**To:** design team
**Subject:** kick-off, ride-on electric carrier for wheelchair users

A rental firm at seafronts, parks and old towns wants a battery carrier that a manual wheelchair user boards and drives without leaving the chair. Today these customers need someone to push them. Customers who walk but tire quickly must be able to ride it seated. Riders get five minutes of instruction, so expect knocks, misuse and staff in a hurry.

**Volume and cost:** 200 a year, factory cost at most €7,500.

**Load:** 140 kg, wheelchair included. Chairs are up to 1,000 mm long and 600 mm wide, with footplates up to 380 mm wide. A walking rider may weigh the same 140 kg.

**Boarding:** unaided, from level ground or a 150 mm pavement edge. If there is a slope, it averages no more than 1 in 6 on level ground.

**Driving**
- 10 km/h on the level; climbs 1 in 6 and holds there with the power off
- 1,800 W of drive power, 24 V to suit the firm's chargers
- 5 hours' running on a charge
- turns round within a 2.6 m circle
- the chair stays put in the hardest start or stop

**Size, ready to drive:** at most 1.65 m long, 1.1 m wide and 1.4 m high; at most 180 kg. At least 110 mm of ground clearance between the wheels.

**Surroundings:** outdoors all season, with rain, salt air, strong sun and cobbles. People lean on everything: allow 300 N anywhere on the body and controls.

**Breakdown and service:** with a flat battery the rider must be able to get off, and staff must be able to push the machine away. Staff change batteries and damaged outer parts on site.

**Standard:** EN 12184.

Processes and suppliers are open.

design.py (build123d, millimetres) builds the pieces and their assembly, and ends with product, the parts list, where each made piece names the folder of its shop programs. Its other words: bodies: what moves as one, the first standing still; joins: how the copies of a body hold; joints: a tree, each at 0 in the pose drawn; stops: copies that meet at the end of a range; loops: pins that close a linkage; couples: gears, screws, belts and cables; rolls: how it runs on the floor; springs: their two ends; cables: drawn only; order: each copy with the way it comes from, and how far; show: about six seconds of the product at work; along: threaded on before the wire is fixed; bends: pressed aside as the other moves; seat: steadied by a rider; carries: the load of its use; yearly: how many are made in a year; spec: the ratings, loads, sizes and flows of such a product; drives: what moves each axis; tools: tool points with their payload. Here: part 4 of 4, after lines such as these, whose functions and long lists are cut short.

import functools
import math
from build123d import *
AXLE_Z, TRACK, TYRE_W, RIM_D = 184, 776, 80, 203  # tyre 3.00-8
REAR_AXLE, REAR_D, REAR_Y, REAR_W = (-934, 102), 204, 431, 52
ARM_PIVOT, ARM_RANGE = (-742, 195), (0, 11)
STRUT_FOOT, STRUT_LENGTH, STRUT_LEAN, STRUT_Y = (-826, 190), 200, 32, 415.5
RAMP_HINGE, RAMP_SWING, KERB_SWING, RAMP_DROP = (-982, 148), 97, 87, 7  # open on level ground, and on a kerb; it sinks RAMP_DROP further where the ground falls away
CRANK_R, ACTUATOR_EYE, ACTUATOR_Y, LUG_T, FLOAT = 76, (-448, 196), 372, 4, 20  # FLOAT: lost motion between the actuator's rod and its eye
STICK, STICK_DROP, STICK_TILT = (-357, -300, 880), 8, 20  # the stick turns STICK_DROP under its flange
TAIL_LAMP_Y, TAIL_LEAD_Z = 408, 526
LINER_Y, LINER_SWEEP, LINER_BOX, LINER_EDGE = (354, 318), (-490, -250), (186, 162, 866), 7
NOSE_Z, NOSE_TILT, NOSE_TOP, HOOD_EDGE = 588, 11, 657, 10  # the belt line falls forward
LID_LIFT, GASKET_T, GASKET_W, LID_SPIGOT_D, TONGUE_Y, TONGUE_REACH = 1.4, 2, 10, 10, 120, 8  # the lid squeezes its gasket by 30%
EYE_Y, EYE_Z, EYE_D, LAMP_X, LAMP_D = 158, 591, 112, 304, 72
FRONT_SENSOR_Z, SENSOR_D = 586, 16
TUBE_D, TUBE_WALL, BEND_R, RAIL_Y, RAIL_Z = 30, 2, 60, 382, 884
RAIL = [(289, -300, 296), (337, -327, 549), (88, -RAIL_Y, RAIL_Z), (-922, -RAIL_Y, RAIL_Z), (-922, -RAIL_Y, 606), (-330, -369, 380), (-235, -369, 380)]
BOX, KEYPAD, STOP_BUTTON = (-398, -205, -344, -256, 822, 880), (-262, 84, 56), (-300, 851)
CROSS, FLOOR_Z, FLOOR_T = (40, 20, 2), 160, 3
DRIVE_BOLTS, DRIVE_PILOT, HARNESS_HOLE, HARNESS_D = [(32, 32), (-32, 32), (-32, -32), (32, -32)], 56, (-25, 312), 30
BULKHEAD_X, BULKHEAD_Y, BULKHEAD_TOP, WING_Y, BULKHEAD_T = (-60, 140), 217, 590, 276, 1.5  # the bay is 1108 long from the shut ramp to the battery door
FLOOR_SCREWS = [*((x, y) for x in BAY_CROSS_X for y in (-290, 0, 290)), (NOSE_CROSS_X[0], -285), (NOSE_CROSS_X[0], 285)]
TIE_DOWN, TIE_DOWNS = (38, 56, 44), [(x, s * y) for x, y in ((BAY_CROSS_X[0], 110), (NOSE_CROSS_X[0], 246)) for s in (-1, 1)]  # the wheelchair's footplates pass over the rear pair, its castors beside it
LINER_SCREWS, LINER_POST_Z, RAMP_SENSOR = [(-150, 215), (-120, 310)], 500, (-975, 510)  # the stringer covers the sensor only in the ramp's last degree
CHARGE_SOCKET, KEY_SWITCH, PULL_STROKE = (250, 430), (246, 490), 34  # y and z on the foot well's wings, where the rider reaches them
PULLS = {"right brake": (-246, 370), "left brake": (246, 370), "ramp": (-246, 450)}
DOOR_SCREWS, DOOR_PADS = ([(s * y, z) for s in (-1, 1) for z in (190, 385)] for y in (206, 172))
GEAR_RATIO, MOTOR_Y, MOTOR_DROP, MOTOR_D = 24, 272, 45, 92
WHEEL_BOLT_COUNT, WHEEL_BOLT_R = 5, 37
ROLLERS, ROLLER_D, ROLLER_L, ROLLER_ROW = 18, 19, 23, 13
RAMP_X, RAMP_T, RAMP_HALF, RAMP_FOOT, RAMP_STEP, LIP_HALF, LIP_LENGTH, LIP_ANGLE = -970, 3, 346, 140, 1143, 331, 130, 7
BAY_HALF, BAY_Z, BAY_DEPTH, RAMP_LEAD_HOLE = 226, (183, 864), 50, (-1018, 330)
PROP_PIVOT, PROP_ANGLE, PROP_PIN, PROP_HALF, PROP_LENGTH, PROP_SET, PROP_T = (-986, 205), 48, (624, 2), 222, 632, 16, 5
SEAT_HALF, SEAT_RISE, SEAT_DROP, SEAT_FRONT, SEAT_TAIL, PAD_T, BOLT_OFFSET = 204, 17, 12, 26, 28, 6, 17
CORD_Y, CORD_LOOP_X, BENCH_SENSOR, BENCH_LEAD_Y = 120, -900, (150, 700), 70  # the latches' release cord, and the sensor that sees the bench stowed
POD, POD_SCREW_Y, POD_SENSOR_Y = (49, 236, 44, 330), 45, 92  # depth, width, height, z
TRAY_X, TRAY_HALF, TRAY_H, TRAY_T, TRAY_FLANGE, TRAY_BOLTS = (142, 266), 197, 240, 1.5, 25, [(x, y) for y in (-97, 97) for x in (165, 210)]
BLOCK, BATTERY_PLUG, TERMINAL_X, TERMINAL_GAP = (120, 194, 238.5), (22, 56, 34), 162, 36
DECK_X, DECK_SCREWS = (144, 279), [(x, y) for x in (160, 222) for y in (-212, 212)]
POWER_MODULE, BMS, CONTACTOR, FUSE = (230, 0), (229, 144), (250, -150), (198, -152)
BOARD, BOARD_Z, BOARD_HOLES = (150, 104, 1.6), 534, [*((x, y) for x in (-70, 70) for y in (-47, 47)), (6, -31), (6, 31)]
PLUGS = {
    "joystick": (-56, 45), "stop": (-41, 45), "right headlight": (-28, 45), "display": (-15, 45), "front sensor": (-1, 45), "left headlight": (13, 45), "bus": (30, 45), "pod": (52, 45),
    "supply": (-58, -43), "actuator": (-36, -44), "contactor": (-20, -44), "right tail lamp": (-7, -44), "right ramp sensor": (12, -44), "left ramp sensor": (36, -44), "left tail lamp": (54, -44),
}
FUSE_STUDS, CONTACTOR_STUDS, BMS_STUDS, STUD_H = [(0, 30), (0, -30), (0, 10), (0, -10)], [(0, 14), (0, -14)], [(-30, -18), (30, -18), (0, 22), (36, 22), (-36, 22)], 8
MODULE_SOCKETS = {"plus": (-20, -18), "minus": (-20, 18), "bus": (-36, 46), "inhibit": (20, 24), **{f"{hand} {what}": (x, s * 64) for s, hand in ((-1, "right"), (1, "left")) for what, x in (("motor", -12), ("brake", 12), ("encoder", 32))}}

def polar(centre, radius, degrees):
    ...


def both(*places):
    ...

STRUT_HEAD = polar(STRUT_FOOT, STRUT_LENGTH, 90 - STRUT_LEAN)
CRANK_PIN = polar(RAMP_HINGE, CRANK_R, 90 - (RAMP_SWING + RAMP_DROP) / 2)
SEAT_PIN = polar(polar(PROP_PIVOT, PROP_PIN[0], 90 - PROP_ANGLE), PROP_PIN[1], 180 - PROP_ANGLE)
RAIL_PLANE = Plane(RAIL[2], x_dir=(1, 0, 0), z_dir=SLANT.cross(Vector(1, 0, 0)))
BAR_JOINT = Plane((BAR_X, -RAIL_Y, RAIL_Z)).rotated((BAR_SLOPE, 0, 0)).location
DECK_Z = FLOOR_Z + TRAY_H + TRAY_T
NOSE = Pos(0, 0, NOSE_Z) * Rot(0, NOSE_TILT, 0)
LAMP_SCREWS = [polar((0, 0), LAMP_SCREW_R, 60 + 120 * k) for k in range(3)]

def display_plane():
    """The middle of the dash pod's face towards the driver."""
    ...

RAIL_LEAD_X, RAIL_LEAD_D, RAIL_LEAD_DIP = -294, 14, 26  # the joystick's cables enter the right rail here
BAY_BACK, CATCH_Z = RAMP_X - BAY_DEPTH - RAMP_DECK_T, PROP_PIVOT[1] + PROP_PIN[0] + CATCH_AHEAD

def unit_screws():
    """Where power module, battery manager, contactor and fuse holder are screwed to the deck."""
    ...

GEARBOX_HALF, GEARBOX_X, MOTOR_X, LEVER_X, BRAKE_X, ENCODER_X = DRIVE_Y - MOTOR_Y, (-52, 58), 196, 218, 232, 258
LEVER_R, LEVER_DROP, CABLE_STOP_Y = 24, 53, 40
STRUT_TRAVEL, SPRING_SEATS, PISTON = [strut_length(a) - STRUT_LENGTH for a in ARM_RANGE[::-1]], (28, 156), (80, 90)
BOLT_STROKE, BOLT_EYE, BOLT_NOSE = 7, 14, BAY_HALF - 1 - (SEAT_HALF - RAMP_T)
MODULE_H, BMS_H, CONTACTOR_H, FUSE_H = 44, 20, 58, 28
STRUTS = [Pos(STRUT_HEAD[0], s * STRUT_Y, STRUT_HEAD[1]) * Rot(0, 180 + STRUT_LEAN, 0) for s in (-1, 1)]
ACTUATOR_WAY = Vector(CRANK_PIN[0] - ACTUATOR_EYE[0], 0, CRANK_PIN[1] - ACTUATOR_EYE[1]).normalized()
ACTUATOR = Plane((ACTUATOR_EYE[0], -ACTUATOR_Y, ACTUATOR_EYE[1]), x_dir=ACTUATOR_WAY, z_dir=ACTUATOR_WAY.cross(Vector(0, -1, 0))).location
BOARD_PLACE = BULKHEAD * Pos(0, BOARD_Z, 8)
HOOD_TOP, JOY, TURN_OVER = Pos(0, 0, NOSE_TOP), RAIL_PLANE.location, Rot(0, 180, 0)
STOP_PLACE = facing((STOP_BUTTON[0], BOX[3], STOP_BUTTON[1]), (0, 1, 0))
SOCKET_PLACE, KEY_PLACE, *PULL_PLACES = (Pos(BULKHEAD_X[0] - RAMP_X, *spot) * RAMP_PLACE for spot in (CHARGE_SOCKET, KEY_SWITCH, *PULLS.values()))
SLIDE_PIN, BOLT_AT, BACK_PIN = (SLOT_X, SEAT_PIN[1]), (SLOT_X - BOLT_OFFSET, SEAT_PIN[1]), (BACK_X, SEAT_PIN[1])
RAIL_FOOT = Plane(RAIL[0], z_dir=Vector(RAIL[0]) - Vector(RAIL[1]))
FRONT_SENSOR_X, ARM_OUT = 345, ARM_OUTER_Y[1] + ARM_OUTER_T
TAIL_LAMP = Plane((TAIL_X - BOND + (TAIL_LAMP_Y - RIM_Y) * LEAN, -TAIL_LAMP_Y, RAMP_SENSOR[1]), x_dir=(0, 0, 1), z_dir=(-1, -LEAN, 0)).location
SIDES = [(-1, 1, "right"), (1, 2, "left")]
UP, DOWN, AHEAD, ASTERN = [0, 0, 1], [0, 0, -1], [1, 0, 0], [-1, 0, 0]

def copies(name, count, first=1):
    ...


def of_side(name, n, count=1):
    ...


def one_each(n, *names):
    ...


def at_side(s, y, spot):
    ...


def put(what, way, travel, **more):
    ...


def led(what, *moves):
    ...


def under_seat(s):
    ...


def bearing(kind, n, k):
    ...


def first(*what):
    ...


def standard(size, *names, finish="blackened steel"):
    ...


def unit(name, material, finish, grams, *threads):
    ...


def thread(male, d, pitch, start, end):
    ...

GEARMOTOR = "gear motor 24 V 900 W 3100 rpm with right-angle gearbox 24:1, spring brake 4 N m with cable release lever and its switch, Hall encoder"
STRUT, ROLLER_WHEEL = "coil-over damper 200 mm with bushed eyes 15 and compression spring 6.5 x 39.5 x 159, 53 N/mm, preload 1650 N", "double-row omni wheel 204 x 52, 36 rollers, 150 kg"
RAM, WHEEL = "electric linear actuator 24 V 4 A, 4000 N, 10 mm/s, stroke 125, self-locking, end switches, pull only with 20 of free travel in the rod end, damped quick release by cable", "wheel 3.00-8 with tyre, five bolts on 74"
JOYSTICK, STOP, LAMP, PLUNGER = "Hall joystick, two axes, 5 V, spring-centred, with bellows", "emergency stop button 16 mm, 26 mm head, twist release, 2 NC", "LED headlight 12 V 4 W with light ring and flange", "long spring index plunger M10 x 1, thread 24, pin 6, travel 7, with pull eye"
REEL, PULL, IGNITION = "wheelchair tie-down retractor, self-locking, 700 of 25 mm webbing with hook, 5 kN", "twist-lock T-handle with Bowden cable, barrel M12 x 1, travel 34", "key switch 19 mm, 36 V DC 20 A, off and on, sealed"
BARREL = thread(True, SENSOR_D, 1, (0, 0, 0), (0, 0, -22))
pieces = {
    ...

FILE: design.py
    **standard("BEARING 6204", "Wheel bearing outer", "Wheel bearing inner", finish="steel"), **standard("BEARING 6202", "Rear bearing outer", "Rear bearing inner", finish="steel"),
    **standard("ISO7089 M10", "Crank pin washer"), **standard("CLINCH M5", "Door nut", finish="zinc steel"),
    "Hinge bush": unit("flanged plain bush 16 x 18 x 17, flange 24, plastic", "acetal", "black plastic", 2),
    "Hinge shim": unit("shim ring DIN 988 16 x 22 x 1.5", "steel", "steel", 2),  # picked from 0 to 3.5 to suit the welded frame and ramp
    "Arm bush": unit("flanged plain bush 20 x 23 x 16.5, flange 30, plastic", "acetal", "black plastic", 3),
    "Hub washer": unit("large washer 8.4 x 30 x 2.5", "steel", "zinc steel", 13), "Pivot washer": unit("large washer 8.4 x 30 x 2.5", "steel", "blackened steel", 13),
    "Slide washer": unit("large washer ISO 7093 M5", "steel", "zinc steel", 2), "Skirt washer": unit("thick washer DIN 7349 5.3 x 15 x 2", "steel", "blackened steel", 2),
    **dict.fromkeys(("Strut washer", "Tie-down washer"), unit("large washer ISO 7093 M8", "steel", "blackened steel", 6)), "Axle shim": unit("shim ring DIN 988 15 x 21 x 2", "steel", "steel", 3),
    "Bearing spacer": unit("spacer sleeve 20.2 x 26 x 18", "steel", "zinc steel", 30), **dict.fromkeys(("Axle spacer", "Strut spacer"), unit("spacer sleeve 15.2 x 20 x 30", "steel", "zinc steel", 31)),
    "Axle screw spacer": unit("spacer sleeve 8.4 x 16 x 10", "steel", "blackened steel", 12), "Tie-down sleeve": unit("spacer sleeve 8.4 x 12 x 18", "steel", "zinc steel", 8),
    "Lap belt": unit("half of an adjustable lap belt, 1000 of 48 mm webbing with buckle or tongue, steel anchor plate 2 with hole 9", "fabric", "black fabric", 200), "Belt sleeve": unit("spacer sleeve 8.4 x 12 x 28", "steel", "zinc steel", 13),
    "Battery pad": unit("self-adhesive soft rubber pad 20 x 5", "rubber EPDM", "black rubber", 2),
    "Ramp buffer": unit("rubber buffer 40 x 20 on a steel plate, one tapped hole M8, 900 N", "rubber CR", "black rubber", 55, thread(False, 8, 1.25, (0, 0, 0), (0, 0, 8))),
    "Bench catch": unit("neodymium pot magnet 20 x 16 with thread M5, 140 N, 60 N on 1 mm of steel", "steel", "zinc steel", 35, thread(False, 5, 0.8, (0, 0, 0), (0, 0, 10))), "Catch plate": unit("strike plate 30 x 18 x 1, self-adhesive", "steel", "blackened steel", 4),
    "Slide spacer": unit("nylon spacer 10.3 x 14 x 21", "PA6", "black plastic", 2),
    "Seat spacer": unit("nylon spacer 10.3 x 16 x 12", "PA6", "black plastic", 2), "Prop spacer": unit("nylon spacer 10.3 x 16 x 3.5", "PA6", "black plastic", 1),
    "Shaft seal": unit("shaft seal 35 x 47 x 7, NBR", "rubber NBR", "black rubber", 10), "Key": unit("parallel key DIN 6885 A 6 x 6 x 36", "steel", "steel", 10),
    "Gearbox": unit(GEARMOTOR, "aluminium", "aluminium", 2300, *(thread(False, 8, 1.25, (x, s * GEARBOX_HALF, z), (x, s * (GEARBOX_HALF - 20), z)) for s in (-1, 1) for x, z in DRIVE_BOLTS)),
    "Gearbox output": unit(GEARMOTOR, "steel", "steel", 1100), "Motor stator": unit(GEARMOTOR, "steel", "black paint", 3000), "Motor rotor": unit(GEARMOTOR, "steel", "copper", 2200),
    "Brake": unit(GEARMOTOR, "steel", "zinc steel", 900), "Brake disc": unit(GEARMOTOR, "steel", "steel", 90), "Brake lever": unit(GEARMOTOR, "steel", "red paint", 30), "Encoder": unit(GEARMOTOR, "PA6", "black plastic", 70),
    "Front rim": unit(WHEEL, "aluminium", "#2e2f32 paint", 1600), "Front tyre": unit(WHEEL, "rubber", "black rubber", 2300),
    "Roller wheel": unit(ROLLER_WHEEL, "aluminium", "#2e2f32 paint", 1500), "Roller": unit(ROLLER_WHEEL, "polyurethane", "black plastic", 8),
    "Damper": unit(STRUT, "aluminium", "black paint", 220), "Damper rod": unit(STRUT, "steel", "chrome", 160), "Strut spring": unit(STRUT, "spring steel", "#55565a paint", 290),
    "Actuator": unit(RAM, "aluminium", "black paint", 1900), "Actuator rod": unit(RAM, "stainless steel", "chrome", 380), "Actuator eye": unit(RAM, "stainless steel", "chrome", 85),
    "Bench bolt": unit(PLUNGER, "steel", "zinc steel", 16, thread(True, 10, 1, (0, 0, 0), (0, 0, BOLT_NOSE))), "Bench bolt pin": unit(PLUNGER, "steel", "black plastic", 10),
    "Battery block": unit("lithium battery block 7s 25.9 V 55 Ah 1.4 kWh, rebuilt car cells, with protection, thermistor, 125 A fuse, touch-proof socket and grip", "aluminium", "aluminium", 10200),
    "Battery plug": unit("keyed touch-proof battery plug, 2 poles 120 A with 10 signal contacts", "PC", "grey plastic", 90),
    "Power module": unit("two-channel power chair controller 24 V, 2 x 120 A, with brake outputs, encoder inputs and charge inhibit input", "aluminium", "black paint", 1100),
    "Battery manager": unit("battery management module 7s 24 V 250 A, charge port fused 15 A, with stud covers", "aluminium", "blue paint", 380), "Contactor": unit("sealed contactor 250 A, coil 24 V 5 W, with stud covers", "PA6", "black plastic", 430),
    "Main fuse": unit("covered fuse block 58 V with main fuse 200 A and two branch fuses 15 A", "PA6", "red plastic", 150), "Charge socket": unit("charge socket XLR 3 pole, 24 V 12 A, pin 3 as drive inhibit", "zinc", "black plastic", 30),
    "Key switch": unit(IGNITION, "zinc", "chrome", 45, thread(True, 19, 1, (0, 0, 0), (0, 0, -12))), "Switch key": unit(IGNITION, "brass", "black plastic", 15), "Key switch nut": unit("fixing nut M19 x 1", "brass", "zinc steel", 3, thread(False, 19, 1, (0, 0, 0), (0, 0, 3))),
    "Pull barrel": unit(PULL, "steel", "zinc steel", 30, thread(True, 12, 1, (0, 0, 0), (0, 0, -50))), "Pull handle": unit(PULL, "steel", "red plastic", 20),
    "Tie-down": unit(REEL, "steel", "black paint", 330, thread(False, 8, 1.25, (0, 0, 0), (0, 0, 12))), "Tie-down hook": unit(REEL, "steel", "zinc steel", 50),
    "Bench sensor": unit("flat inductive sensor 28 x 16 x 5, 24 V, PNP 100 mA, range 4 mm on all metals", "PA6", "black plastic", 8),
    "Headlight": unit(LAMP, "aluminium", "black paint", 200), "Light ring": unit(LAMP, "PC", "white plastic", 5), "Headlight lens": unit(LAMP, "PC", "#30344a plastic", 12),
    "Tail lamp": unit("LED tail lamp with indicator 12 V 2 W, self-adhesive", "acrylic", "red plastic", 20), "Reflector": unit("amber side reflector 92 x 27, self-adhesive", "acrylic", "#f07a20 plastic", 12),
    "Front sensor": unit("ultrasonic obstacle sensor 12 V, 16 mm", "PA6", "black plastic", 10), "Rear sensor": unit("ultrasonic obstacle sensor 12 V, M16 x 1", "PA6", "black plastic", 10, BARREL),
    "Rear camera": unit("rear-view camera 12 V, M16 x 1", "PA6", "black plastic", 15, BARREL), "Display": unit("camera display 12 V 3 W, 120 x 54, self-adhesive", "PC", "black plastic", 90),
    "Ramp sensor": unit("inductive sensor M12, 24 V, range 8 mm on all metals", "brass", "black plastic", 30, thread(True, 12, 1, (0, 0, 0), (0, 0, -40))),
    "Joystick base": unit(JOYSTICK, "PA6", "black plastic", 90), "Joystick gimbal": unit(JOYSTICK, "PA6", "black plastic", 6), "Joystick lever": unit(JOYSTICK, "PA6", "#2e2f32 plastic", 40), "Joystick boot": unit(JOYSTICK, "rubber", "black rubber", 20),
    "Keypad": unit("keypad with bus interface, 6 keys, 24 V, self-adhesive", "PC", "black plastic", 30),
    "Stop button": unit(STOP, "PA6", "black plastic", 10, thread(True, 16, 1, (0, 0, 0), (0, 0, -10))), "Stop button head": unit(STOP, "PA6", "#e8503c plastic", 6),
    **dict.fromkeys(("Stop button nut", "Pod nut"), unit("fixing ring M16 x 1", "PA6", "grey plastic", 2, thread(False, 16, 1, (0, 0, 0), (0, 0, 4)))),
    "Side member plug": unit("ribbed end plug for tube 40 x 30 x 2", "HDPE", "black plastic", 5), "Knee post plug": unit("ribbed end plug for tube 60 x 40 x 3", "HDPE", "black plastic", 10),
    "Brace plug": unit("ribbed end plug for tube 40 x 20 x 2", "HDPE", "black plastic", 4), "Rail grommet": unit("cable sleeve grommet 11 x 14", "rubber EPDM", "black rubber", 1),
    "Harness grommet": unit("cable grommet 24 x 30 for 6 mm plate", "rubber EPDM", "black rubber", 4), "Ramp grommet": unit("cable grommet 7 x 12 for 5 mm sheet", "rubber EPDM", "black rubber", 1), **dict.fromkeys(("Bay grommet", "Cord grommet"), unit("cable grommet 7 x 12 for 3 mm sheet", "rubber EPDM", "black rubber", 1)),
}

bodies = {
    "frame": [],
    "ramp": ["Ramp deck-1", "Bench bay-1", *copies("Ramp crank", 2), *copies("Crank bolt", 6), *copies("Crank nut", 6), *copies("Hinge pin", 2), *copies("Hinge shim", 2), *one_each(1, "Crank pin", "Crank pin bolt", "Crank pin washer", "Crank pin nut", "Ramp grommet", "Bay grommet"), *copies("Ramp rib", 2), *copies("Ramp edge", 2), *copies("Ramp buffer", 2), *copies("Buffer screw", 2),
             "Bench catch-1", "Catch screw-1", "Bench sensor-1", "Sensor pod-1", *copies("Pod screw", 2), "Rear camera-1", *copies("Rear sensor", 2), *copies("Pod nut", 3), "Prop rod-1", "Rod screw-1", "Rod screw-4", *copies("Prop spacer", 2)],
    "actuator": ["Actuator-1"], "actuator rod": ["Actuator rod-1"], "actuator eye": ["Actuator eye-1"],
    "prop": ["Bench prop-1", "Seat rod-1", "Rod screw-2", "Rod screw-5", *copies("Seat spacer", 2)],
    "seat": ["Bench seat-1", "Seat pad-1", "Seat rib-1", "Catch plate-1", "Slide rod-1", *(copy for name in ("Slide spacer", "Slide washer", "Slide screw", "Bench bolt", "Bench bolt nut", "Cord grommet") for copy in copies(name, 2))],
    "back": ["Bench back-1", "Back rod-1", "Rod screw-3", "Rod screw-6"],
    "gimbal": ["Joystick gimbal-1"], "stick": ["Joystick lever-1"], "stop button": ["Stop button head-1"], "key": ["Switch key-1"],
    **{f"{name} pull": [f"Pull handle-{k}"] for k, name in enumerate(PULLS, 1)},
}
ACROSS_Y, BACK_Y = [0, 1, 0], [0, -1, 0]
STRUT_WAY = [-math.sin(math.radians(STRUT_LEAN)), 0, -math.cos(math.radians(STRUT_LEAN))]
STICK_PIVOT = [*STICK[:2], STICK[2] - STICK_DROP]
UNLOCKED = {"back": 90, "right bolt": BOLT_STROKE, "left bolt": BOLT_STROKE}
SEAT_SWING = 90 - PROP_ANGLE
joints = [
    {"name": "ramp", "type": "hinge", "on": "frame", "moves": "ramp", "at": at_side(0, 0, RAMP_HINGE), "axis": BACK_Y, "range": [0, RAMP_SWING]},
    {"name": "actuator swing", "type": "hinge", "on": "frame", "moves": "actuator", "at": at_side(-1, ACTUATOR_Y, ACTUATOR_EYE), "axis": ACROSS_Y},
    {"name": "actuator", "type": "slide", "on": "actuator", "moves": "actuator rod", "at": at_side(-1, ACTUATOR_Y, CRANK_PIN), "axis": list(ACTUATOR_WAY)},
    {"name": "ramp float", "type": "slide", "on": "actuator rod", "moves": "actuator eye", "at": at_side(-1, ACTUATOR_Y, CRANK_PIN), "axis": list(-ACTUATOR_WAY), "range": [0, FLOAT], "after": {"ramp": KERB_SWING}, "holds_by": "load"},
    {"name": "prop", "type": "hinge", "on": "ramp", "moves": "prop", "at": at_side(0, 0, PROP_PIVOT), "axis": BACK_Y},
    {"name": "seat", "type": "hinge", "on": "prop", "moves": "seat", "at": at_side(0, 0, SEAT_PIN), "axis": BACK_Y, "range": [0, SEAT_SWING], "after": UNLOCKED, "holds_by": ["Bench bolt pin-1", "Bench bay-1"]},
    {"name": "back", "type": "hinge", "on": "seat", "moves": "back", "at": at_side(0, 0, BACK_PIN), "axis": ACROSS_Y, "range": [0, 90], "holds_by": "hand"},
    {"name": "stick drive", "type": "hinge", "on": "frame", "moves": "gimbal", "at": STICK_PIVOT, "axis": ACROSS_Y, "range": [-STICK_TILT, STICK_TILT], "holds_by": ["Joystick gimbal-1", "Joystick base-1"]},
    {"name": "stick steer", "type": "hinge", "on": "gimbal", "moves": "stick", "at": STICK_PIVOT, "axis": AHEAD, "range": [-STICK_TILT, STICK_TILT], "holds_by": ["Joystick lever-1", "Joystick gimbal-1"]},
    {"name": "stop button", "type": "slide", "on": "frame", "moves": "stop button", "at": list(STOP_PLACE.position), "axis": BACK_Y, "range": [0, 4], "holds_by": ["Stop button head-1", "Stop button-1"]},
    {"name": "key", "type": "hinge", "on": "frame", "moves": "key", "at": list(KEY_PLACE.position), "axis": ASTERN, "range": [0, 90], "holds_by": ["Switch key-1", "Key switch-1"]},
    *({"name": f"{name} pull", "type": "slide", "on": "frame", "moves": f"{name} pull", "at": [BULKHEAD_X[0], *spot], "axis": ASTERN, "range": [0, PULL_STROKE], "holds_by": one_each(k, "Pull handle", "Pull barrel")} for k, (name, spot) in enumerate(PULLS.items(), 1)),
]
loops = [
    {"between": ["actuator eye", "ramp"], "at": at_side(-1, ACTUATOR_Y, CRANK_PIN), "axis": ACROSS_Y},
    {"between": ["ramp", "seat"], "type": "slot", "at": at_side(0, 0, SLIDE_PIN), "axis": ACROSS_Y, "along": UP},
]
stops = [
    {"joint": "ramp", "at": 0, "between": ["Ramp crank-1", "Floor-1"]},
    *({"joint": "ramp float", "at": end, "between": ["Actuator eye-1", "Actuator rod-1"]} for end in (0, FLOAT)),
    {"joint": "seat", "at": 0, "between": ["Slide rod-1", "Bench bay-1"]},
    {"joint": "back", "at": 0, "between": ["Bench back-1", "Bench seat-1"]}, {"joint": "back", "at": 90, "between": ["Bench back-1", "Seat pad-1"]},
]
# The actuator's 125 of stroke: 3 in reserve with the ramp shut, 114 to level ground, 120 to ground 135 lower. The eye's free travel lets the lip lie on a kerb up to 200 high.
drives = [{"joint": "ramp", "by": ["Actuator-1", "Actuator rod-1"], "rated": 180, "peak": 185, "speed": 8.5, "brake": True}]  # 4000 N on the crank's shortest lever of 47 mm
couples, springs = [], []
# Screws in tapped metal go in with thread locker, and the lid's inserts are melted in; the joins list neither as such
joins = [
    ["Bulkhead-1", "Drive plate-1", "weld"], ["Bulkhead-1", "Drive plate-2", "weld"], ["Ramp deck-1", "Bench bay-1", "weld"],
    *([lug, "Side member-1", "weld"] for lug in copies("Actuator lug", 2)),
    *([standoff, "Bulkhead-1", "press"] for standoff in copies("Board standoff", len(BOARD_HOLES))),
    *([nut, "Bulkhead-1", "press"] for nut in copies("Door nut", len(DOOR_SCREWS))), *([pad_copy, "Battery door-1", "glue"] for pad_copy in copies("Battery pad", len(DOOR_PADS))),
    *([edge, "Ramp deck-1", "weld"] for edge in copies("Ramp edge", 2)),
    *([rib, other_piece, "weld"] for rib in copies("Ramp rib", 2) for other_piece in ("Ramp deck-1", "Bench bay-1")), ["Seat rib-1", "Bench seat-1", "weld"],
    ["Rail grommet-1", "Rail right-1", "press"], ["Rail grommet-2", "Nose beam-1", "press"],
    ["Seat pad-1", "Bench seat-1", "glue"], ["Nose foot-1", "Nose housing-1", "glue"], ["Nose hood-1", "Nose housing-1", "glue"], ["Fascia-1", "Nose hood-1", "glue"],
    ["Front sensor-1", "Nose hood-1", "glue"], ["Dash pod-1", "Nose hood-1", "glue"], ["Display-1", "Dash pod-1", "glue"], ["Keypad-1", "Joystick box-1", "glue"],
    *([lap, panel, "glue"] for lap in ("Side lap right-1", "Side lap left-1", "Front lap-1") for panel in ("Nose housing-1", "Nose hood-1")), ["Lid gasket-1", "Nose hood-1", "glue"],
    ["Bench sensor-1", "Bench bay-1", "glue"], ["Catch plate-1", "Bench seat-1", "glue"], ["Hand rest-1", "Rail right-1", "glue"],
]
for s, n, hand in SIDES:
    rail, post, member, drive_plate, rear_plate, shell = f"Rail {hand}-1", f"Rear post {hand}-1", f"Side member-{n}", f"Drive plate-{n}", f"Rear plate-{n}", f"Side shell {hand}-1"
    bodies |= {
        f"{hand} wheel": [*one_each(n, "Gearbox output", "Wheel shaft", "Bearing spacer", "Wheel hub", "Hub washer", "Hub screw", "Front rim", "Front tyre"), *of_side("Wheel bearing inner", n, 2), *of_side("Key", n, 2), *of_side("Wheel bolt", n, WHEEL_BOLT_COUNT)],
        f"{hand} rotor": one_each(n, "Motor rotor", "Brake disc"), f"{hand} brake lever": [f"Brake lever-{n}"],
        f"{hand} arm": [*one_each(n, "Arm inner plate", "Pivot tube", "Rear axle", "Axle spacer", "Axle screw", "Axle screw spacer", "Outer axle screw", "Cover boss", "Arm cover screw", "Strut axle", "Strut spacer"), f"Arm outer plate {hand}-1", f"Arm cover {hand}-1",
                        *(copy for name in ("Arm bush", "Strut axle screw", "Rear bearing inner", "Axle shim") for copy in of_side(name, n, 2))],
        f"{hand} rear wheel": [f"Roller wheel-{n}", *of_side("Roller", n, 2 * ROLLERS), *of_side("Rear bearing outer", n, 2)],  # each roller also turns on its own pin; those axes aren't listed
        f"{hand} damper": one_each(n, "Damper", "Strut spring"), f"{hand} damper rod": [f"Damper rod-{n}"], f"{hand} bolt": [f"Bench bolt pin-{n}"],
    }
    joints += [
        {"name": f"{hand} wheel", "type": "hinge", "on": "frame", "moves": f"{hand} wheel", "at": [0, s * TRACK / 2, AXLE_Z], "axis": ACROSS_Y},
        {"name": f"{hand} rotor", "type": "hinge", "on": "frame", "moves": f"{hand} rotor", "at": [MOTOR_X, s * MOTOR_Y, AXLE_Z + MOTOR_DROP], "axis": AHEAD},
        {"name": f"{hand} brake lever", "type": "hinge", "on": "frame", "moves": f"{hand} brake lever", "at": [LEVER_X, s * MOTOR_Y, AXLE_Z + MOTOR_DROP - 40], "axis": [0, 0, -s], "range": [0, 90]},
        {"name": f"{hand} arm", "type": "hinge", "on": "frame", "moves": f"{hand} arm", "at": at_side(s, STRUT_Y, ARM_PIVOT), "axis": ACROSS_Y, "range": list(ARM_RANGE)},
        {"name": f"{hand} rear wheel", "type": "hinge", "on": f"{hand} arm", "moves": f"{hand} rear wheel", "at": at_side(s, REAR_Y, REAR_AXLE), "axis": ACROSS_Y},
        {"name": f"{hand} strut swing", "type": "hinge", "on": "frame", "moves": f"{hand} damper", "at": at_side(s, STRUT_Y, STRUT_HEAD), "axis": ACROSS_Y},
        {"name": f"{hand} strut", "type": "slide", "on": f"{hand} damper", "moves": f"{hand} damper rod", "at": at_side(s, STRUT_Y, STRUT_FOOT), "axis": STRUT_WAY},
        {"name": f"{hand} bolt", "type": "slide", "on": "seat", "moves": f"{hand} bolt", "at": at_side(s, SEAT_HALF, BOLT_AT), "axis": [0, -s, 0], "range": [0, BOLT_STROKE], "holds_by": one_each(n, "Bench bolt pin", "Bench bolt")},
    ]
    loops.append({"between": [f"{hand} damper rod", f"{hand} arm"], "at": at_side(s, STRUT_Y, STRUT_FOOT), "axis": ACROSS_Y})
    stops += [{"joint": f"{hand} arm", "at": end, "between": one_each(n, "Damper rod", "Damper")} for end in ARM_RANGE]
    couples.append({"follows": f"{hand} rotor", "drive": f"{hand} wheel", "ratio": GEAR_RATIO, "between": one_each(n, "Motor rotor", "Gearbox output"), "unit": True})
    couples.append({"follows": f"{hand} brake lever", "drive": f"{hand} brake pull", "ratio": 90 / PULL_STROKE, "cable": True})
    springs.append({"copy": f"Strut spring-{n}", **{end: [f"{hand} {body}", list((STRUTS[n - 1] * Pos(0, 0, z)).position)] for end, body, z in zip(("from", "to"), ("damper", "damper rod"), SPRING_SEATS)}})
    drives.append({"joint": f"{hand} wheel", "by": one_each(n, "Motor stator", "Motor rotor"), "rated": 56, "peak": 130, "speed": 865, "brake": True})  # 2.8 N m through 24:1 at 85%; 10 km/h on the level
    joins += [
        *([a, b, "weld"] for a, others in (
            (member, [*copies("Bay cross member", 4), *one_each(n, "Rear plate", "Post gusset", "Knee post", "Skirt stay", "Hinge sleeve")]),
            (drive_plate, [*copies("Nose cross member", 3), "Nose beam-1", "Bay cross member-4", f"Knee post-{n}", *of_side("Arch stay", n, 3)]),
            (rear_plate, one_each(n, "Strut stud", "Pivot stud", "Strut brace")), (post, [rear_plate, *one_each(n, "Post gusset", "Strut brace")]),
            (f"Ramp crank-{n}", [f"Hinge pin-{n}"]), (f"Arm outer plate {hand}-1", [f"Cover boss-{n}"]),
            (rail, ["Nose beam-1", post, f"Knee post-{n}"]), (f"Pivot tube-{n}", [f"Arm inner plate-{n}", f"Arm outer plate {hand}-1"]),
        ) for b in others),
        *([a, b, "press"] for name, count, b in (
            ("Hinge bush", 1, f"Hinge sleeve-{n}"), ("Battery plug", 1, f"Battery block-{n}"), ("Arm bush", 2, f"Pivot tube-{n}"), ("Wheel bearing outer", 2, f"Bearing housing-{n}"), ("Wheel bearing inner", 2, f"Wheel shaft-{n}"),
            ("Shaft seal", 1, f"Bearing housing-{n}"), ("Rear bearing outer", 2, f"Roller wheel-{n}"), ("Lid insert", 1, f"Lid boss-{n}"), ("Knee post plug", 1, f"Knee post-{n}"), ("Brace plug", 1, f"Strut brace-{n}"),
        ) for a in of_side(name, n, count)),
        *([f"Side member plug-{k}", member, "press"] for k in (n, n + 2)), *([copy, f"Headlight-{n}", "glue"] for copy in one_each(n, "Light ring", "Headlight lens")),
        *([a, shell, "glue"] for a in (f"Boomerang insert {hand}-1", f"Shoulder cap {hand}-1", *of_side("Upright boss", n, 2), *one_each(n, "Arch strip", "Tail lamp"))),
        [f"Reflector-{n}", f"Wheel cover {hand}-1", "glue"], [f"Deck filler {hand}-1", "Bumper-1", "glue"], [f"Nose mount {hand}-1", "Nose housing-1", "glue"],
        [f"Bezel-{n}", "Nose hood-1", "glue"], [f"Lid tongue-{n}", "Nose lid-1", "glue"], [f"Lid boss-{n}", "Nose hood-1", "glue"],
        [f"Rail sleeve-{n}", rail, "glue"], [f"Bar clamp cap-{n}", rail, "clamp"], [f"Bar clamp cap-{n}", "Cross bar-1", "clamp"],
        ["Front band-1", rail, "tie"],  # each end goes round its rail and closes on itself with hook and loop tape
    ]

# ---- Order of assembly
order = [first("Side member-1"), put(copies("Bay cross member", 4), ACROSS_Y, 60), put("Side member-2", ACROSS_Y, 60), put(copies("Drive plate", 2), UP, 300), put(copies("Nose cross member", 3), DOWN, 60), put("Nose beam-1", UP, 120)]
for s, n, hand in SIDES:
    out, back_in = [0, s, 0], [0, -s, 0]
    foot = Vector(RAIL[1]) - Vector(RAIL[0])
    order += [
        put(f"Hinge sleeve-{n}", out, 50), put(f"Skirt stay-{n}", out, 50), put(of_side("Arch stay", n, 3), out, 50), put(f"Rear plate-{n}", out, 50), put(one_each(n, "Pivot stud", "Strut stud"), out, 60),
        put(f"Rear post {hand}-1", back_in, 50), put(one_each(n, "Post gusset", "Strut brace"), back_in, 50), put(f"Rail {hand}-1", Vector(foot.X, -s * foot.Y, foot.Z).normalized(), 400), put(f"Knee post-{n}", UP, 280),
    ]
order += [put(copies("Actuator lug", 2), UP, 60), put("Bulkhead-1", UP, 500), put(copies("Door nut", len(DOOR_SCREWS)), AHEAD, 10),
          put("Floor-1", ASTERN, 1300), put(copies("Floor screw", len(FLOOR_SCREWS)), UP, 40)]
order += [put(copies("Side member plug", 2), ASTERN, 20), put(copies("Side member plug", 2, 3), AHEAD, 20), *(led(f"Brace plug-{n}", (30, 0, 0), (0, s * 200, 0)) for s, n, hand in SIDES), put(copies("Knee post plug", 2), UP, 20)]
order += [put("Rail grommet-1", (0, *polar((0, 0), 1, -RAIL_LEAD_DIP)), 15), put("Rail grommet-2", RAIL_FOOT.z_dir, 15), put("Harness grommet-1", BACK_Y, 15), put("Harness grommet-2", ACROSS_Y, 15)]
for s, n, hand in SIDES:
    out, back_in = [0, s, 0], [0, -s, 0]
    order += [
        put(one_each(n, "Gearbox", "Gearbox output", "Motor stator", "Motor rotor", "Brake", "Brake disc", "Brake lever", "Encoder"), UP, 220),
        {"group": f"{hand} spindle", "steps": [
            first(f"Bearing housing-{n}"), put(bearing("Wheel", n, 1), back_in, 30), put(f"Bearing spacer-{n}", out, 60), put(bearing("Wheel", n, 2), out, 40), put(f"Wheel shaft-{n}", back_in, 110),
            put(f"Key-{2 * n - 1}", AHEAD, 20), led(f"Key-{2 * n}", (4, 0, 0), (0, s * 50, 0)), put(f"Shaft seal-{n}", out, 40)]},
        put(f"@{hand} spindle", out, 110), put(of_side("Drive bolt", n, 4), out, 50), put(f"Wheel hub-{n}", out, 50), put(f"Hub washer-{n}", out, 20), put(f"Hub screw-{n}", out, 30),
        put(one_each(n, "Front rim", "Front tyre"), out, 140), put(of_side("Wheel bolt", n, WHEEL_BOLT_COUNT), out, 50),
        put(f"Hinge bush-{n}", back_in, 25),
    ]
NOSE_UP = list(Plane(NOSE).z_dir)
ACTUATOR_LIFT = 6  # degrees by which the actuator is tipped to slide it under the rear post
order += [
    {**led(["Actuator-1", "Actuator rod-1", "Actuator eye-1"], at_side(0, 0, polar((0, 0), 170, ACTUATOR_LIFT)), (0, 200, 0), (0, 0, 800)), "turn": {"at": at_side(-1, ACTUATOR_Y, CRANK_PIN), "axis": BACK_Y, "angle": ACTUATOR_LIFT}},
    put("Actuator bolt-1", ACROSS_Y, 60), put("Actuator nut-1", BACK_Y, 30), put("Crank pin-1", ACROSS_Y, 40),
    *({"group": f"{hand} crank", "steps": [first(f"Ramp crank-{n}"), put(f"Hinge pin-{n}", [0, -s, 0], 40), put(f"Hinge shim-{n}", [0, s, 0], 30)]} for s, n, hand in SIDES),
    *(led(f"@{hand} crank", (0, -s * 40, 0), (-200, 0, 20)) for s, n, hand in SIDES),
    put("Crank pin bolt-1", ACROSS_Y, 60), put("Crank pin washer-1", BACK_Y, 20), put("Crank pin nut-1", BACK_Y, 30),
]
for s, n, hand in SIDES:
    out, back_in = [0, s, 0], [0, -s, 0]
    order += [
        {"group": f"{hand} liner", "steps": [first(f"Liner {hand}-1"), put(f"Ramp sensor-{n}", back_in, 60), put(f"Ramp sensor nut-{n}", out, 50)]},
        {"put": [f"Rail sleeve-{n}"], "in_place": "wound"}, led(f"@{hand} liner", (0, -s * 20, 0), (0, 0, 8), (0, -s * 18, 0), (0, 0, 900)), put([f"Post screw-{n}", *of_side("Liner screw", n, 2)], back_in, 40),
    ]
order += [
    *(step for s, n, hand in SIDES for step in (put(f"Belt sleeve-{n}", [0, -s, 0], 40), put(f"Lap belt-{n}", [0, -s, 0], 40), put(f"Belt bolt-{n}", [0, -s, 0], 70), put(f"Belt nut-{n}", [0, s, 0], 20))),
    put(copies("Lap belt", 2, 3), UP, 900),
    *(put(one_each(k, "Tie-down", "Tie-down hook"), UP, 900) for k in range(1, len(TIE_DOWNS) + 1)), *(put(copies(f"Tie-down {part}", len(TIE_DOWNS)), DOWN, 45) for part in ("sleeve", "washer", "bolt")),
    {"group": "bench", "steps": [
        first("Bench seat-1"), put("Seat rib-1", DOWN, 40), put(["Seat pad-1", "Catch plate-1", *copies("Cord grommet", 2)], UP, 30), put(["Back rod-1", "Seat rod-1"], ACROSS_Y, 450), put("Bench back-1", UP, 60), put("Rod screw-3", BACK_Y, 20), put("Rod screw-6", ACROSS_Y, 20),
        put("Seat spacer-1", BACK_Y, 30), put("Seat spacer-2", ACROSS_Y, 30), put("Bench prop-1", [1, 0, -1], 80), put("Rod screw-2", BACK_Y, 20), put("Rod screw-5", ACROSS_Y, 20),
        put("Prop rod-1", ACROSS_Y, 470), put("Prop spacer-1", BACK_Y, 20), put("Prop spacer-2", ACROSS_Y, 20)]},
    {"group": "pod", "steps": [first("Sensor pod-1"), put(["Rear camera-1", *copies("Rear sensor", 2)], ASTERN, 40), put(copies("Pod nut", 3), AHEAD, 50)]},
    {"group": "ramp", "steps": [
        first("Ramp deck-1"), put("Bench bay-1", ASTERN, 90), put(copies("Ramp rib", 2), ASTERN, 90), put(copies("Ramp edge", 2), AHEAD, 60), put("Ramp grommet-1", ACROSS_Y, 30), put("Bay grommet-1", ASTERN, 30), put("@pod", ASTERN, 30), put(copies("Ramp buffer", 2), ASTERN, 20),
        put([*copies("Pod screw", 2), *copies("Buffer screw", 2), "Bench catch-1", "Bench sensor-1"], AHEAD, 60), put("Catch screw-1", ASTERN, 20), put("@bench", AHEAD, 120),
        *(step for s, n, hand in SIDES for step in (
            put(f"Rod screw-{3 * n - 2}", [0, s, 0], 20), put(f"Bench bolt nut-{n}", AHEAD, 80), led(one_each(n, "Bench bolt", "Bench bolt pin"), *under_seat(s)), put(f"Slide spacer-{n}", AHEAD, 60))),
        put("Slide rod-1", ACROSS_Y, 600), *(put(f"{name}-{n}", [0, s, 0], 20) for s, n, hand in SIDES for name in ("Slide washer", "Slide screw"))]},
    put("@ramp", ASTERN, 700), *(step for s, n, hand in SIDES for step in (put(of_side("Crank bolt", n, 3), [0, s, 0], 40), put(of_side("Crank nut", n, 3), [0, -s, 0], 20))),
]
for s, n, hand in SIDES:
    out, back_in = [0, s, 0], [0, -s, 0]
    near, far = (1, 2) if s < 0 else (2, 1)
    order += [
        {"group": f"{hand} rear wheel", "steps": [
            first(f"Roller wheel-{n}", *of_side("Roller", n, 2 * ROLLERS)), put(bearing("Rear", n, near), back_in, 30), put(f"Axle spacer-{n}", out, 60), put(bearing("Rear", n, far), out, 30),
            put(f"Rear axle-{n}", out, 70), put(f"Axle shim-{2 * n - 2 + near}", back_in, 20), put(f"Axle shim-{2 * n - 2 + far}", out, 20)]},
        {"group": f"{hand} strut", "steps": [first(*one_each(n, "Damper", "Damper rod", "Strut spring")), put(f"Strut axle-{n}", out, 60), put(f"Strut spacer-{n}", out, 40)]},
        {"group": f"{hand} arm", "steps": [
            first(f"Arm inner plate-{n}"), put(f"Pivot tube-{n}", out, 30), put(f"Arm outer plate {hand}-1", out, 30), put(f"Cover boss-{n}", out, 20), put(f"Arm bush-{2 * n - 1}", back_in, 30), put(f"Arm bush-{2 * n}", out, 30),
            put(f"@{hand} rear wheel", ASTERN, 160), put(f"Axle screw-{n}", back_in, 30), put(f"Axle screw spacer-{n}", out, 20), put(f"Outer axle screw-{n}", out, 40),
            put(f"@{hand} strut", UP, 80), put(f"Strut axle screw-{2 * n - 1}", back_in, 30), put(f"Strut axle screw-{2 * n}", out, 30)]},
        put(f"@{hand} arm", out, 70), put(f"Pivot washer-{n}", out, 20), put(f"Pivot screw-{n}", out, 30),
        put(f"Strut washer-{n}", out, 20), put(f"Strut screw-{n}", out, 30), put(f"Arm cover {hand}-1", out, 100), put(f"Arm cover screw-{n}", out, 40),
    ]
order += [
    put("Battery tray-1", UP, 500), put(copies("Tray bolt", 4), UP, 30), put(copies("Tray nut", 4), DOWN, 20),
    {"group": "deck", "steps": [first("Battery deck-1"), put(["Power module-1", "Battery manager-1", "Contactor-1", "Main fuse-1"], UP, 30), put(copies("Unit screw", len(unit_screws())), UP, 20)]},
    put("@deck", UP, 300), put(copies("Deck screw", len(DECK_SCREWS)), UP, 20), put(copies("Board standoff", len(BOARD_HOLES)), ASTERN, 30), put("Control board-1", AHEAD, 30), put(copies("Board screw", len(BOARD_HOLES)), AHEAD, 20),
    put("Charge socket-1", ASTERN, 40), put(copies("Socket screw", 2), ASTERN, 20), put(["Key switch-1", "Switch key-1"], ASTERN, 50), put("Key switch nut-1", AHEAD, 50),
    *(led(one_each(k, "Pull barrel", "Pull handle"), (-100, 0, 0), (0, 0, 900)) for k in range(1, len(PULLS) + 1)), put(copies("Pull nut", len(PULLS)), AHEAD, 60),
    put("Bumper block-1", BACK_Y, 30), put("Bumper block-2", ACROSS_Y, 30), put("Bumper-1", AHEAD, 300), put(of_side("Bumper screw", 1, 2), BACK_Y, 50), put(of_side("Bumper screw", 2, 2), ACROSS_Y, 50),
    led("Deck filler right-1", (0, 30, 0), (0, 0, 300)), led("Deck filler left-1", (0, -30, 0), (0, 0, 300)),
    *({"group": f"{hand} eye", "steps": [first(f"Bezel-{n}"), put(one_each(n, "Headlight", "Light ring", "Headlight lens"), ASTERN, 60), put(of_side("Headlight screw", n, len(LAMP_SCREWS)), ASTERN, 50)]} for s, n, hand in SIDES),
    *({"group": f"{hand} lid boss", "steps": [first(f"Lid boss-{n}"), put(f"Lid insert-{n}", UP, 20)]} for s, n, hand in SIDES),
    {"group": "hood", "steps": [
        first("Nose hood-1"), put("Fascia-1", [1, 0, 1], 150), put("@right eye", AHEAD, 160), put("@left eye", AHEAD, 160), put("Front sensor-1", AHEAD, 60),
        put("@right lid boss", DOWN, 40), put("@left lid boss", DOWN, 40), put("Dash pod-1", UP, 40), put("Display-1", ASTERN, 30), put("Lid gasket-1", UP, 20)]},
    # The nose is bonded on the bench, and goes on and comes off as a whole by its six screws.
    {"group": "nose", "steps": [
        first("Nose housing-1"), put("Nose mount right-1", ACROSS_Y, 60), put("Nose mount left-1", BACK_Y, 60), put("Nose foot-1", ASTERN, 100),
        put(["Side lap right-1", "Side lap left-1", "Front lap-1"], NOSE_UP, 40), put("@hood", NOSE_UP, 120)]},
    put("@nose", UP, 600), led(copies("Nose screw", 4), (-150, 0, 0), (0, 0, 600)), put(copies("Nose foot screw", 2), DOWN, 60),
]

for s, n, hand in SIDES:
    out, back_in = [0, s, 0], [0, -s, 0]
    order += [
        {"group": f"{hand} shell", "steps": [
            first(f"Side shell {hand}-1"), put([f"Boomerang insert {hand}-1", f"Arch strip-{n}", f"Shoulder cap {hand}-1"], out, 100), put(f"Tail lamp-{n}", ASTERN, 20), put(of_side("Upright boss", n, 2), back_in, 80)]},
        put(f"@{hand} shell", out, 160), put(f"Wheel cover {hand}-1", out, 30), put(one_each(n, "Reflector", "Skirt washer"), out, 20), put(of_side("Shell screw", n, 4), out, 30),
        put(of_side("Upright bracket", n, 2), back_in, 30), put(of_side("Upright screw", n, 2), back_in, 60),
    ]
JOY_UP, JOY_DOWN = list(RAIL_PLANE.z_dir), list(-RAIL_PLANE.z_dir)
order += [put("Cross bar-1", UP, 60)]
for s, n, hand in SIDES:
    split_way = Plane(both(BAR_JOINT)[n - 1]).z_dir
    order += [
        put(f"Bar clamp-{n}", split_way, 40), put(f"Bar clamp cap-{n}", -split_way, 120), put(of_side("Bar clamp screw", n, 2), -split_way, 120),
    ]
order += [
    {"put": ["Hand rest-1", "Front band-1"], "in_place": "wound"},
    {"group": "joystick", "steps": [
        first("Joystick box-1"), put(["Joystick base-1", "Joystick gimbal-1", "Joystick lever-1", "Joystick boot-1"], UP, 60), put(copies("Stick screw", 4), UP, 20), put("Keypad-1", UP, 20),
        put(["Stop button-1", "Stop button head-1"], ACROSS_Y, 50), put("Stop button nut-1", BACK_Y, 30), put("Joystick box lid-1", DOWN, 20), put(copies("Box lid screw", 4), DOWN, 20)]},
    {"group": "joystick mount", "steps": [
        first("Joystick bar-1"), put(["Joystick bracket-1", "Joystick clamp-1"], JOY_UP, 40), put(copies("Bar screw", 4), JOY_DOWN, 40)]},
    put("@joystick mount", JOY_UP, 80), put(copies("Clamp cap", 4), JOY_DOWN, 40), put(copies("Cap screw", 8), JOY_DOWN, 40), put("@joystick", JOY_DOWN, 60), put(copies("Box screw", 2), JOY_UP, 40),
    # The battery goes in last, as it is changed: from the bay, with its plugs pulled and the deck's four screws eased through the hatch.
    led(copies("Battery block", 2), (-200, 0, 0), (0, 0, 10), (-200, 0, 0), (0, 0, 1100)),
    {"group": "door", "steps": [first("Battery door-1"), put(copies("Battery pad", len(DOOR_PADS)), AHEAD, 20)]},
    led("@door", (-330, 0, 0), (0, 0, 1100)), led(copies("Door screw", len(DOOR_SCREWS)), (-330, 0, 0), (0, 0, 1100)),
    *(led(f"Battery plug-{n}", (0, 0, 20), (0, s * 40, 0), (0, 0, 400)) for s, n, hand in SIDES),
    {"group": "lid", "steps": [first("Nose lid-1"), put(copies("Lid tongue", 2), DOWN, 20)]},
    led("@lid", (-TONGUE_REACH - 1, 0, 0), (0, 0, 40)), put(copies("Lid screw", 2), UP, 30),
]


# ---- Cables
def run(d, *corners, body="frame"):
    """Points and directions along straight runs between corners, each corner bent as wide as there is room for."""
    spots = [Vector(c) for c in corners]
    ways = [(b - a).normalized() for a, b in zip(spots, spots[1:])]
    spans = [(b - a).length for a, b in zip(spots, spots[1:])]
    turns = [0, *(math.tan(math.radians(u.get_angle(v)) / 2) for u, v in zip(ways, ways[1:])), 0]
    points = [(spots[0], ways[0])]
    for k in range(1, len(ways)):
        radius = min(8 * d, *(spans[j] / (turns[j] + turns[j + 1]) for j in (k - 1, k)))
        points += [(spots[k] - ways[k - 1] * radius * turns[k], ways[k - 1]), (spots[k] + ways[k] * radius * turns[k], ways[k])]
    points.append((spots[-1], ways[-1]))
    return [[body, list(at), list(way)] for k, (at, way) in enumerate(points) if k == 0 or (at - points[k - 1][0]).length > 0.5]


def lead(d, finish, *corners, then=()):
    return {"d": d, "finish": f"{finish} rubber", "through": [*run(d, *corners), *then]}


def hoop(d, finish, start, end, top):
    return lead(d, finish, start, (*start[:2], top), (*end[:2], top), end)


def plug(name, reach):
    """A plug's place on the board, and a point reach ahead of it."""
    return [(BOARD_PLACE * Pos(*PLUGS[name], BOARD[2] + ahead)).position for ahead in (0, reach)]


def stud(place, spot, high):
    return place[0] + spot[0], place[1] + spot[1], DECK_Z + high + STUD_H


def rear_run(s, k, aside=0):
    """Beside the foot well, through the drive plate, past the tyre and over the knee post; k numbers the cables in the bundle, and aside starts a second row."""
    x, z, y = HARNESS_HOLE[0] + aside, HARNESS_HOLE[1] + 6 * k, s * (339 - aside)
    return [(172, s * 236, 476 + 6 * k), (110, s * 236, 440 + 6 * k), (40, s * 256, z), (x + 8, s * 290, z), (x + 3, y, z), (-150, y, z + 8), (-186, y, 420 + 6 * k), (-290, s * (400 + aside), 420 + 6 * k)]


def down_the_rail(shift, name):
    """From the joystick box through the right rail and the nose beam to the board."""
    x, foot = RAIL_LEAD_X + shift, Vector(RAIL[0]) + Vector(shift, 0, 0)
    down, dip = (Vector(RAIL[0]) - Vector(RAIL[1])).normalized(), Vector(0, 0, shift)
    socket, ahead = plug(name, 44)
    under = foot + down * 46
    inside = (-RAIL_Y - 2, RAIL_Z + 1)
    return [(x, *polar(inside, 17, -RAIL_LEAD_DIP)), (x, *inside), Vector(RAIL[2]) + Vector(-4, 0, -6) - dip, Vector(RAIL[1]) + Vector(shift - 6, 0, 0), under, (263 + shift, -243, under.Z), (256 + shift, -243, 470), ahead + Vector(40, -40, 0), ahead, socket]


TERMINAL_Z = FLOOR_Z + TRAY_T + BLOCK[2] + BATTERY_PLUG[2]
module = {name: stud(POWER_MODULE, spot, MODULE_H) for name, spot in MODULE_SOCKETS.items()}
fuse_in, fuse_out, fuse_board, fuse_charge = (stud(FUSE, spot, FUSE_H) for spot in FUSE_STUDS)
contactor_in, contactor_out = (stud(CONTACTOR, spot, CONTACTOR_H) for spot in CONTACTOR_STUDS)
bms_in, bms_out, bms_charge, bms_plus, bms_taps = (stud(BMS, spot, BMS_H) for spot in BMS_STUDS)
display_back = (HOOD_TOP * display_plane().location).position

# Rails. Battery: 25.9 V, 29.4 V full; two blocks in parallel, each with its own 125 A fuse, plug and 25 mm2 leads; 200 A main fuse in plus, 250 A battery manager in minus,
#   with a lead for each block's cell taps and thermistor. The thin plus leads start at the fuse block's two 15 A branch fuses.
#   Charging: 12 A from the socket to the manager's port, whose plus lead returns to a branch fuse. The charger's plug grounds pin 3, which goes to the power module's inhibit input.
#   Drive rail: 25.9 V, 90 A rated and 204 A peak in 35 mm2, through the 250 A contactor to the power module.
#   Board rail: 25.9 V from the other branch fuse through the key switch; with the key off, board and contactor are dead. On the board, 3 A fuse the logic and 7.5 A the ramp.
#   12 V, 2 A from the board's converter: lamps, camera, display, obstacle sensors. 5 V, 0.5 A from those 12 V: controller, bus.
# Each drive motor (45 A rated, 102 A peak), its brake (24 V, 0.8 A) with the release lever's switch, and its encoder (5 V) have their own lead to the power module.
# Ramp actuator (4 A): two relays on the board, closed only while a key is held; a shunt tells the controller of a pinch or a stall. The opening relay's coil is fed
#   through the bench sensor (24 V, in the pod's lead), so the ramp opens only with the bench stowed. Ramp sensors (24 V): board inputs, which forbid driving while the ramp is open.
# Joystick: 5 V lead to the keypad, whose bus cable runs through the right rail to the board; a second bus cable joins board and power module.
# Stop button: its own lead through the right rail, both contacts in series with the coils of the contactor, the ramp's cut-off relay and its two reversing relays.
#   It cuts the drive rail and the ramp without the controller, and the brakes fall in.
# Without power, three pulls in the foot well's wings free the two brakes and let the ramp sink on the actuator's damped release.
# The harness is tied to the frame every 200 mm and beside each grommet; the ties aren't drawn
key_back, socket_back = Vector(BULKHEAD_X[0] + 38, *KEY_SWITCH), Vector(BULKHEAD_X[0] + 24, *CHARGE_SOCKET)
pull_backs = {name: Vector(BULKHEAD_X[0] + 50, *spot) for name, spot in PULLS.items()}
BESIDE = Vector(0, 0, 5)  # two leads on one socket
cables = [
    hoop(10, "red", fuse_out, contactor_in, 502), hoop(10, "red", contactor_out, module["plus"], 520), hoop(10, "black", bms_out, module["minus"], 490), hoop(4, "red", fuse_charge, bms_plus, 536),
    lead(4, "red", fuse_board, (*fuse_board[:2], 546), (206, 236, 546), (60, 246, KEY_SWITCH[1] + 5), key_back + BESIDE),
    lead(4, "red", key_back - BESIDE, (60, 246, KEY_SWITCH[1] - 5), (192, 232, 504), (204, 0, 504), *plug("supply", 32)[::-1]),
    lead(4, "black", bms_out, (*bms_out[:2], 528), (220, -40, 528), *plug("supply", 40)[::-1]),
    lead(3, "black", *plug("contactor", 36), (186, -100, 478), (200, -110, 466), (217, -128, DECK_Z + 50), (CONTACTOR[0] - 25, CONTACTOR[1] + 10, DECK_Z + 50)),
    lead(5, "grey", *plug("bus", 50), (*module["bus"][:2], 520), module["bus"]),
    lead(6, "black", socket_back - BESIDE, socket_back - BESIDE + Vector(70, 0, 0), (170, 240, 474), (*bms_charge[:2], 474), bms_charge),
    lead(3, "grey", socket_back + BESIDE, socket_back + BESIDE + Vector(70, 0, 0), (166, 240, 484), (*module["inhibit"][:2], 484), module["inhibit"]),
    # The bench's release cord: one pull on its loop, behind the back, draws both latches, and the same hand starts the seat's tail down.
    {"d": 3, "finish": "red fabric", "through": [
        ["right bolt", at_side(-1, SEAT_HALF - RAMP_T - BOLT_EYE, BOLT_AT), ACROSS_Y],
        *run(3, *(at_side(s, y, (x, BOLT_AT[1] + rise)) for s in (-1, 1) for y, x, rise in ((CORD_Y + 30, BOLT_AT[0], 0), (CORD_Y, BOLT_AT[0], 0), (CORD_Y, BOLT_AT[0], 26), (CORD_Y / 2, CORD_LOOP_X, 26))[::-s]), body="seat"),
        ["left bolt", at_side(1, SEAT_HALF - RAMP_T - BOLT_EYE, BOLT_AT), ACROSS_Y]]},
    lead(3, "black", (FRONT_SENSOR_X - 26, 0, FRONT_SENSOR_Z), (260, 0, FRONT_SENSOR_Z), *plug("front sensor", 60)[::-1]),
    lead(4, "black", display_back, display_back - display_plane().z_dir * 30, (-5, 0, NOSE_TOP + 14), (-5, 0, NOSE_TOP - 36), (194, -14, NOSE_TOP - 36), *plug("display", 44)[::-1]),
    lead(3, "black", (STICK[0], STICK[1], STICK[2] - 30), (STICK[0], STICK[1], BOX[4] + 8), (KEYPAD[0] + 8, STICK[1] + 4, BOX[4] + 8), (KEYPAD[0] + 8, STICK[1] + 4, BOX[5])),
    lead(5, "grey", (KEYPAD[0], STICK[1], BOX[5]), (KEYPAD[0], STICK[1], 838), (RAIL_LEAD_X + 2, -312, 848), *down_the_rail(2, "joystick")),
    lead(4, "black", (STOP_BUTTON[0], BOX[3] - 28, STOP_BUTTON[1]), (STOP_BUTTON[0], -316, STOP_BUTTON[1]), *down_the_rail(-3, "stop")),
]
for s, n, hand in SIDES:
    middle, top = s * (BLOCK[1] / 2 + 0.5), AXLE_Z + MOTOR_DROP
    pull, lever_z = pull_backs[f"{hand} brake"], top - LEVER_DROP
    to_drive = lambda d, what, x, z: lead(d, "black", module[f"{hand} {what}"], (*module[f"{hand} {what}"][:2], 516), (x, s * 252, 500), (x, s * 252, 372), (x, s * MOTOR_Y, z + 40), (x, s * MOTOR_Y, z))
    cables += [
        hoop(9, "red", (TERMINAL_X, middle + TERMINAL_GAP / 2, TERMINAL_Z), fuse_in, 469 + 3 * s), hoop(9, "black", (TERMINAL_X, middle - TERMINAL_GAP / 2, TERMINAL_Z), bms_in, 468 - 5 * s),
        hoop(4, "grey", (TERMINAL_X, middle, TERMINAL_Z), bms_taps, 456 - 3 * s),
        {"d": 5, "finish": "black rubber", "through": [
            [f"{hand} brake pull", list(pull), AHEAD], *run(5, pull + Vector(PULL_STROKE, 0, 0), pull + Vector(120, 0, 0), (160, s * 212, 300), (160, s * 212, lever_z), (MOTOR_X + 1.5, s * (MOTOR_Y - CABLE_STOP_Y), lever_z)),
            [f"{hand} brake lever", [LEVER_X + LEVER_R, s * MOTOR_Y, lever_z], list(Vector(1, s, 0).normalized())]]},
        to_drive(10, "motor", 173, top + 56), to_drive(4, "brake", 204, top + 43.5), to_drive(4, "encoder", 251, top + 29),
        lead(4, "black", (LAMP_X - 52, s * EYE_Y, EYE_Z), (222, s * EYE_Y, EYE_Z), *plug(f"{hand} headlight", 54)[::-1]),
        lead(4, "black", *plug(f"{hand} tail lamp", 30), *rear_run(s, 1), (-560, s * 410, 440), (-900, s * TAIL_LAMP_Y, TAIL_LEAD_Z), (TAIL_LAMP.position.X, s * TAIL_LAMP_Y, TAIL_LEAD_Z)),
        lead(4, "grey", *plug(f"{hand} ramp sensor", 24), *rear_run(s, 0), (-560, s * 410, 432), (-900, s * 422, 506), (RAMP_SENSOR[0], s * 422, RAMP_SENSOR[1]), (RAMP_SENSOR[0], s * (LINER_Y[0] + 40), RAMP_SENSOR[1])),
    ]
actuator_top, actuator_release = ((ACTUATOR * Pos(x, 13, 79)).position for x in (51, 37))
cables += [
    lead(5, "black", *plug("actuator", 36), *rear_run(-1, -1), (-340, -400, 330), (-392, -398, 305), then=[["actuator", list(actuator_top), DOWN]]),
    lead(5, "black", pull_backs["ramp"], pull_backs["ramp"] + Vector(80, 0, 0), (70, -246, 330), *rear_run(-1, 0, 7)[3:], (-340, -407, 345), (-392, -400, 318), then=[["actuator", list(actuator_release), DOWN]]),
    {"d": 3, "finish": "black rubber", "through": run(3, *((BAY_BACK + deep, y, z) for deep, y, z in (
        (5.5, BENCH_SENSOR[0] + 14, BENCH_SENSOR[1]), (5.5, 217, BENCH_SENSOR[1]), (5.5, 217, POD[3] - 14), (8, 120, POD[3] - 14), (26, BENCH_LEAD_Y + 24, POD[3] - 6), (26, BENCH_LEAD_Y, POD[3]), (-17, BENCH_LEAD_Y, POD[3]), (-17, 56, POD[3] - 11), (-17, 30, POD[3] - 11), (-15, 6, POD[3]), (-25, 6, POD[3]))), body="ramp")},
    lead(5, "black", *plug("pod", 36), *rear_run(1, -1), (-380, 400, 300), (-640, 372, 204), (-940, 372, 190), (-1015, 372, 178), then=run(  # a free loop round the hinge
        5, (RAMP_LEAD_HOLE[0] - 20, 376, RAMP_LEAD_HOLE[1] - 16), (RAMP_LEAD_HOLE[0], 376, RAMP_LEAD_HOLE[1]), (RAMP_LEAD_HOLE[0], 320, RAMP_LEAD_HOLE[1]), (BAY_BACK - 6, 270, POD[3]), (BAY_BACK - 6, 100, POD[3]), (BAY_BACK - 10, 66, POD[3] + 12), (BAY_BACK - 10, 30, POD[3] + 12), (BAY_BACK - 25, 0, POD[3]), body="ramp")),
    *({"d": 2.5, "finish": "black rubber", "through": run(2.5, *((BAY_BACK - deep, s * y, POD[3] - drop) for deep, y, drop in ((25, POD_SENSOR_Y, 0), (12, POD_SENSOR_Y, 0), (12, 64, 11), (12, 30, 11), (12, 4, 4), (25, 4, 4))), body="ramp")} for s in (-1, 1)),
]

product = {
    "name": "Ride-on electric carrier for a wheelchair user",
    "yearly": 200,
    "pieces": pieces, "bodies": bodies, "joins": joins, "joints": joints, "stops": stops, "loops": loops, "couples": couples, "springs": springs, "drives": drives,
    "bends": [["Joystick boot-1", "Joystick lever-1"]],
    "rolls": {"along": AHEAD, "wheels": [*([f"{hand} wheel", f"Front tyre-{n}"] for s, n, hand in SIDES), *([f"{hand} rear wheel", *of_side("Roller", n, 2 * ROLLERS)] for s, n, hand in SIDES)]},
    "tools": [{"on": "Floor-1", "at": [-500, 0, FLOOR_Z], "payload_kg": 140}],
    "carries": [{"on": ["Floor-1"], "newtons": 1400}, {"on": ["Seat pad-1"], "newtons": 1400}],
    "cables": cables,
    "order": order,
    "show": [
        {"move": {"stick drive": STICK_TILT}, "seconds": 0.3}, {"light": True, "seconds": 0.2}, {"move": {"roll": 900}, "seconds": 1.5}, {"move": {"stick drive": 0}, "seconds": 0.3},
        {"move": UNLOCKED, "seconds": 0.7}, {"move": {"seat": SEAT_SWING}, "seconds": 1}, {"move": {"ramp": RAMP_SWING, "ramp float": 0}, "seconds": 2}, {"move": {"ramp": 0, "ramp float": 0}, "seconds": 1.5},
    ],
    "spec": {"size": [1486, None, None], "grams": 165000, "volts": 24, "watts": 1800, "run_hours": 5},
}
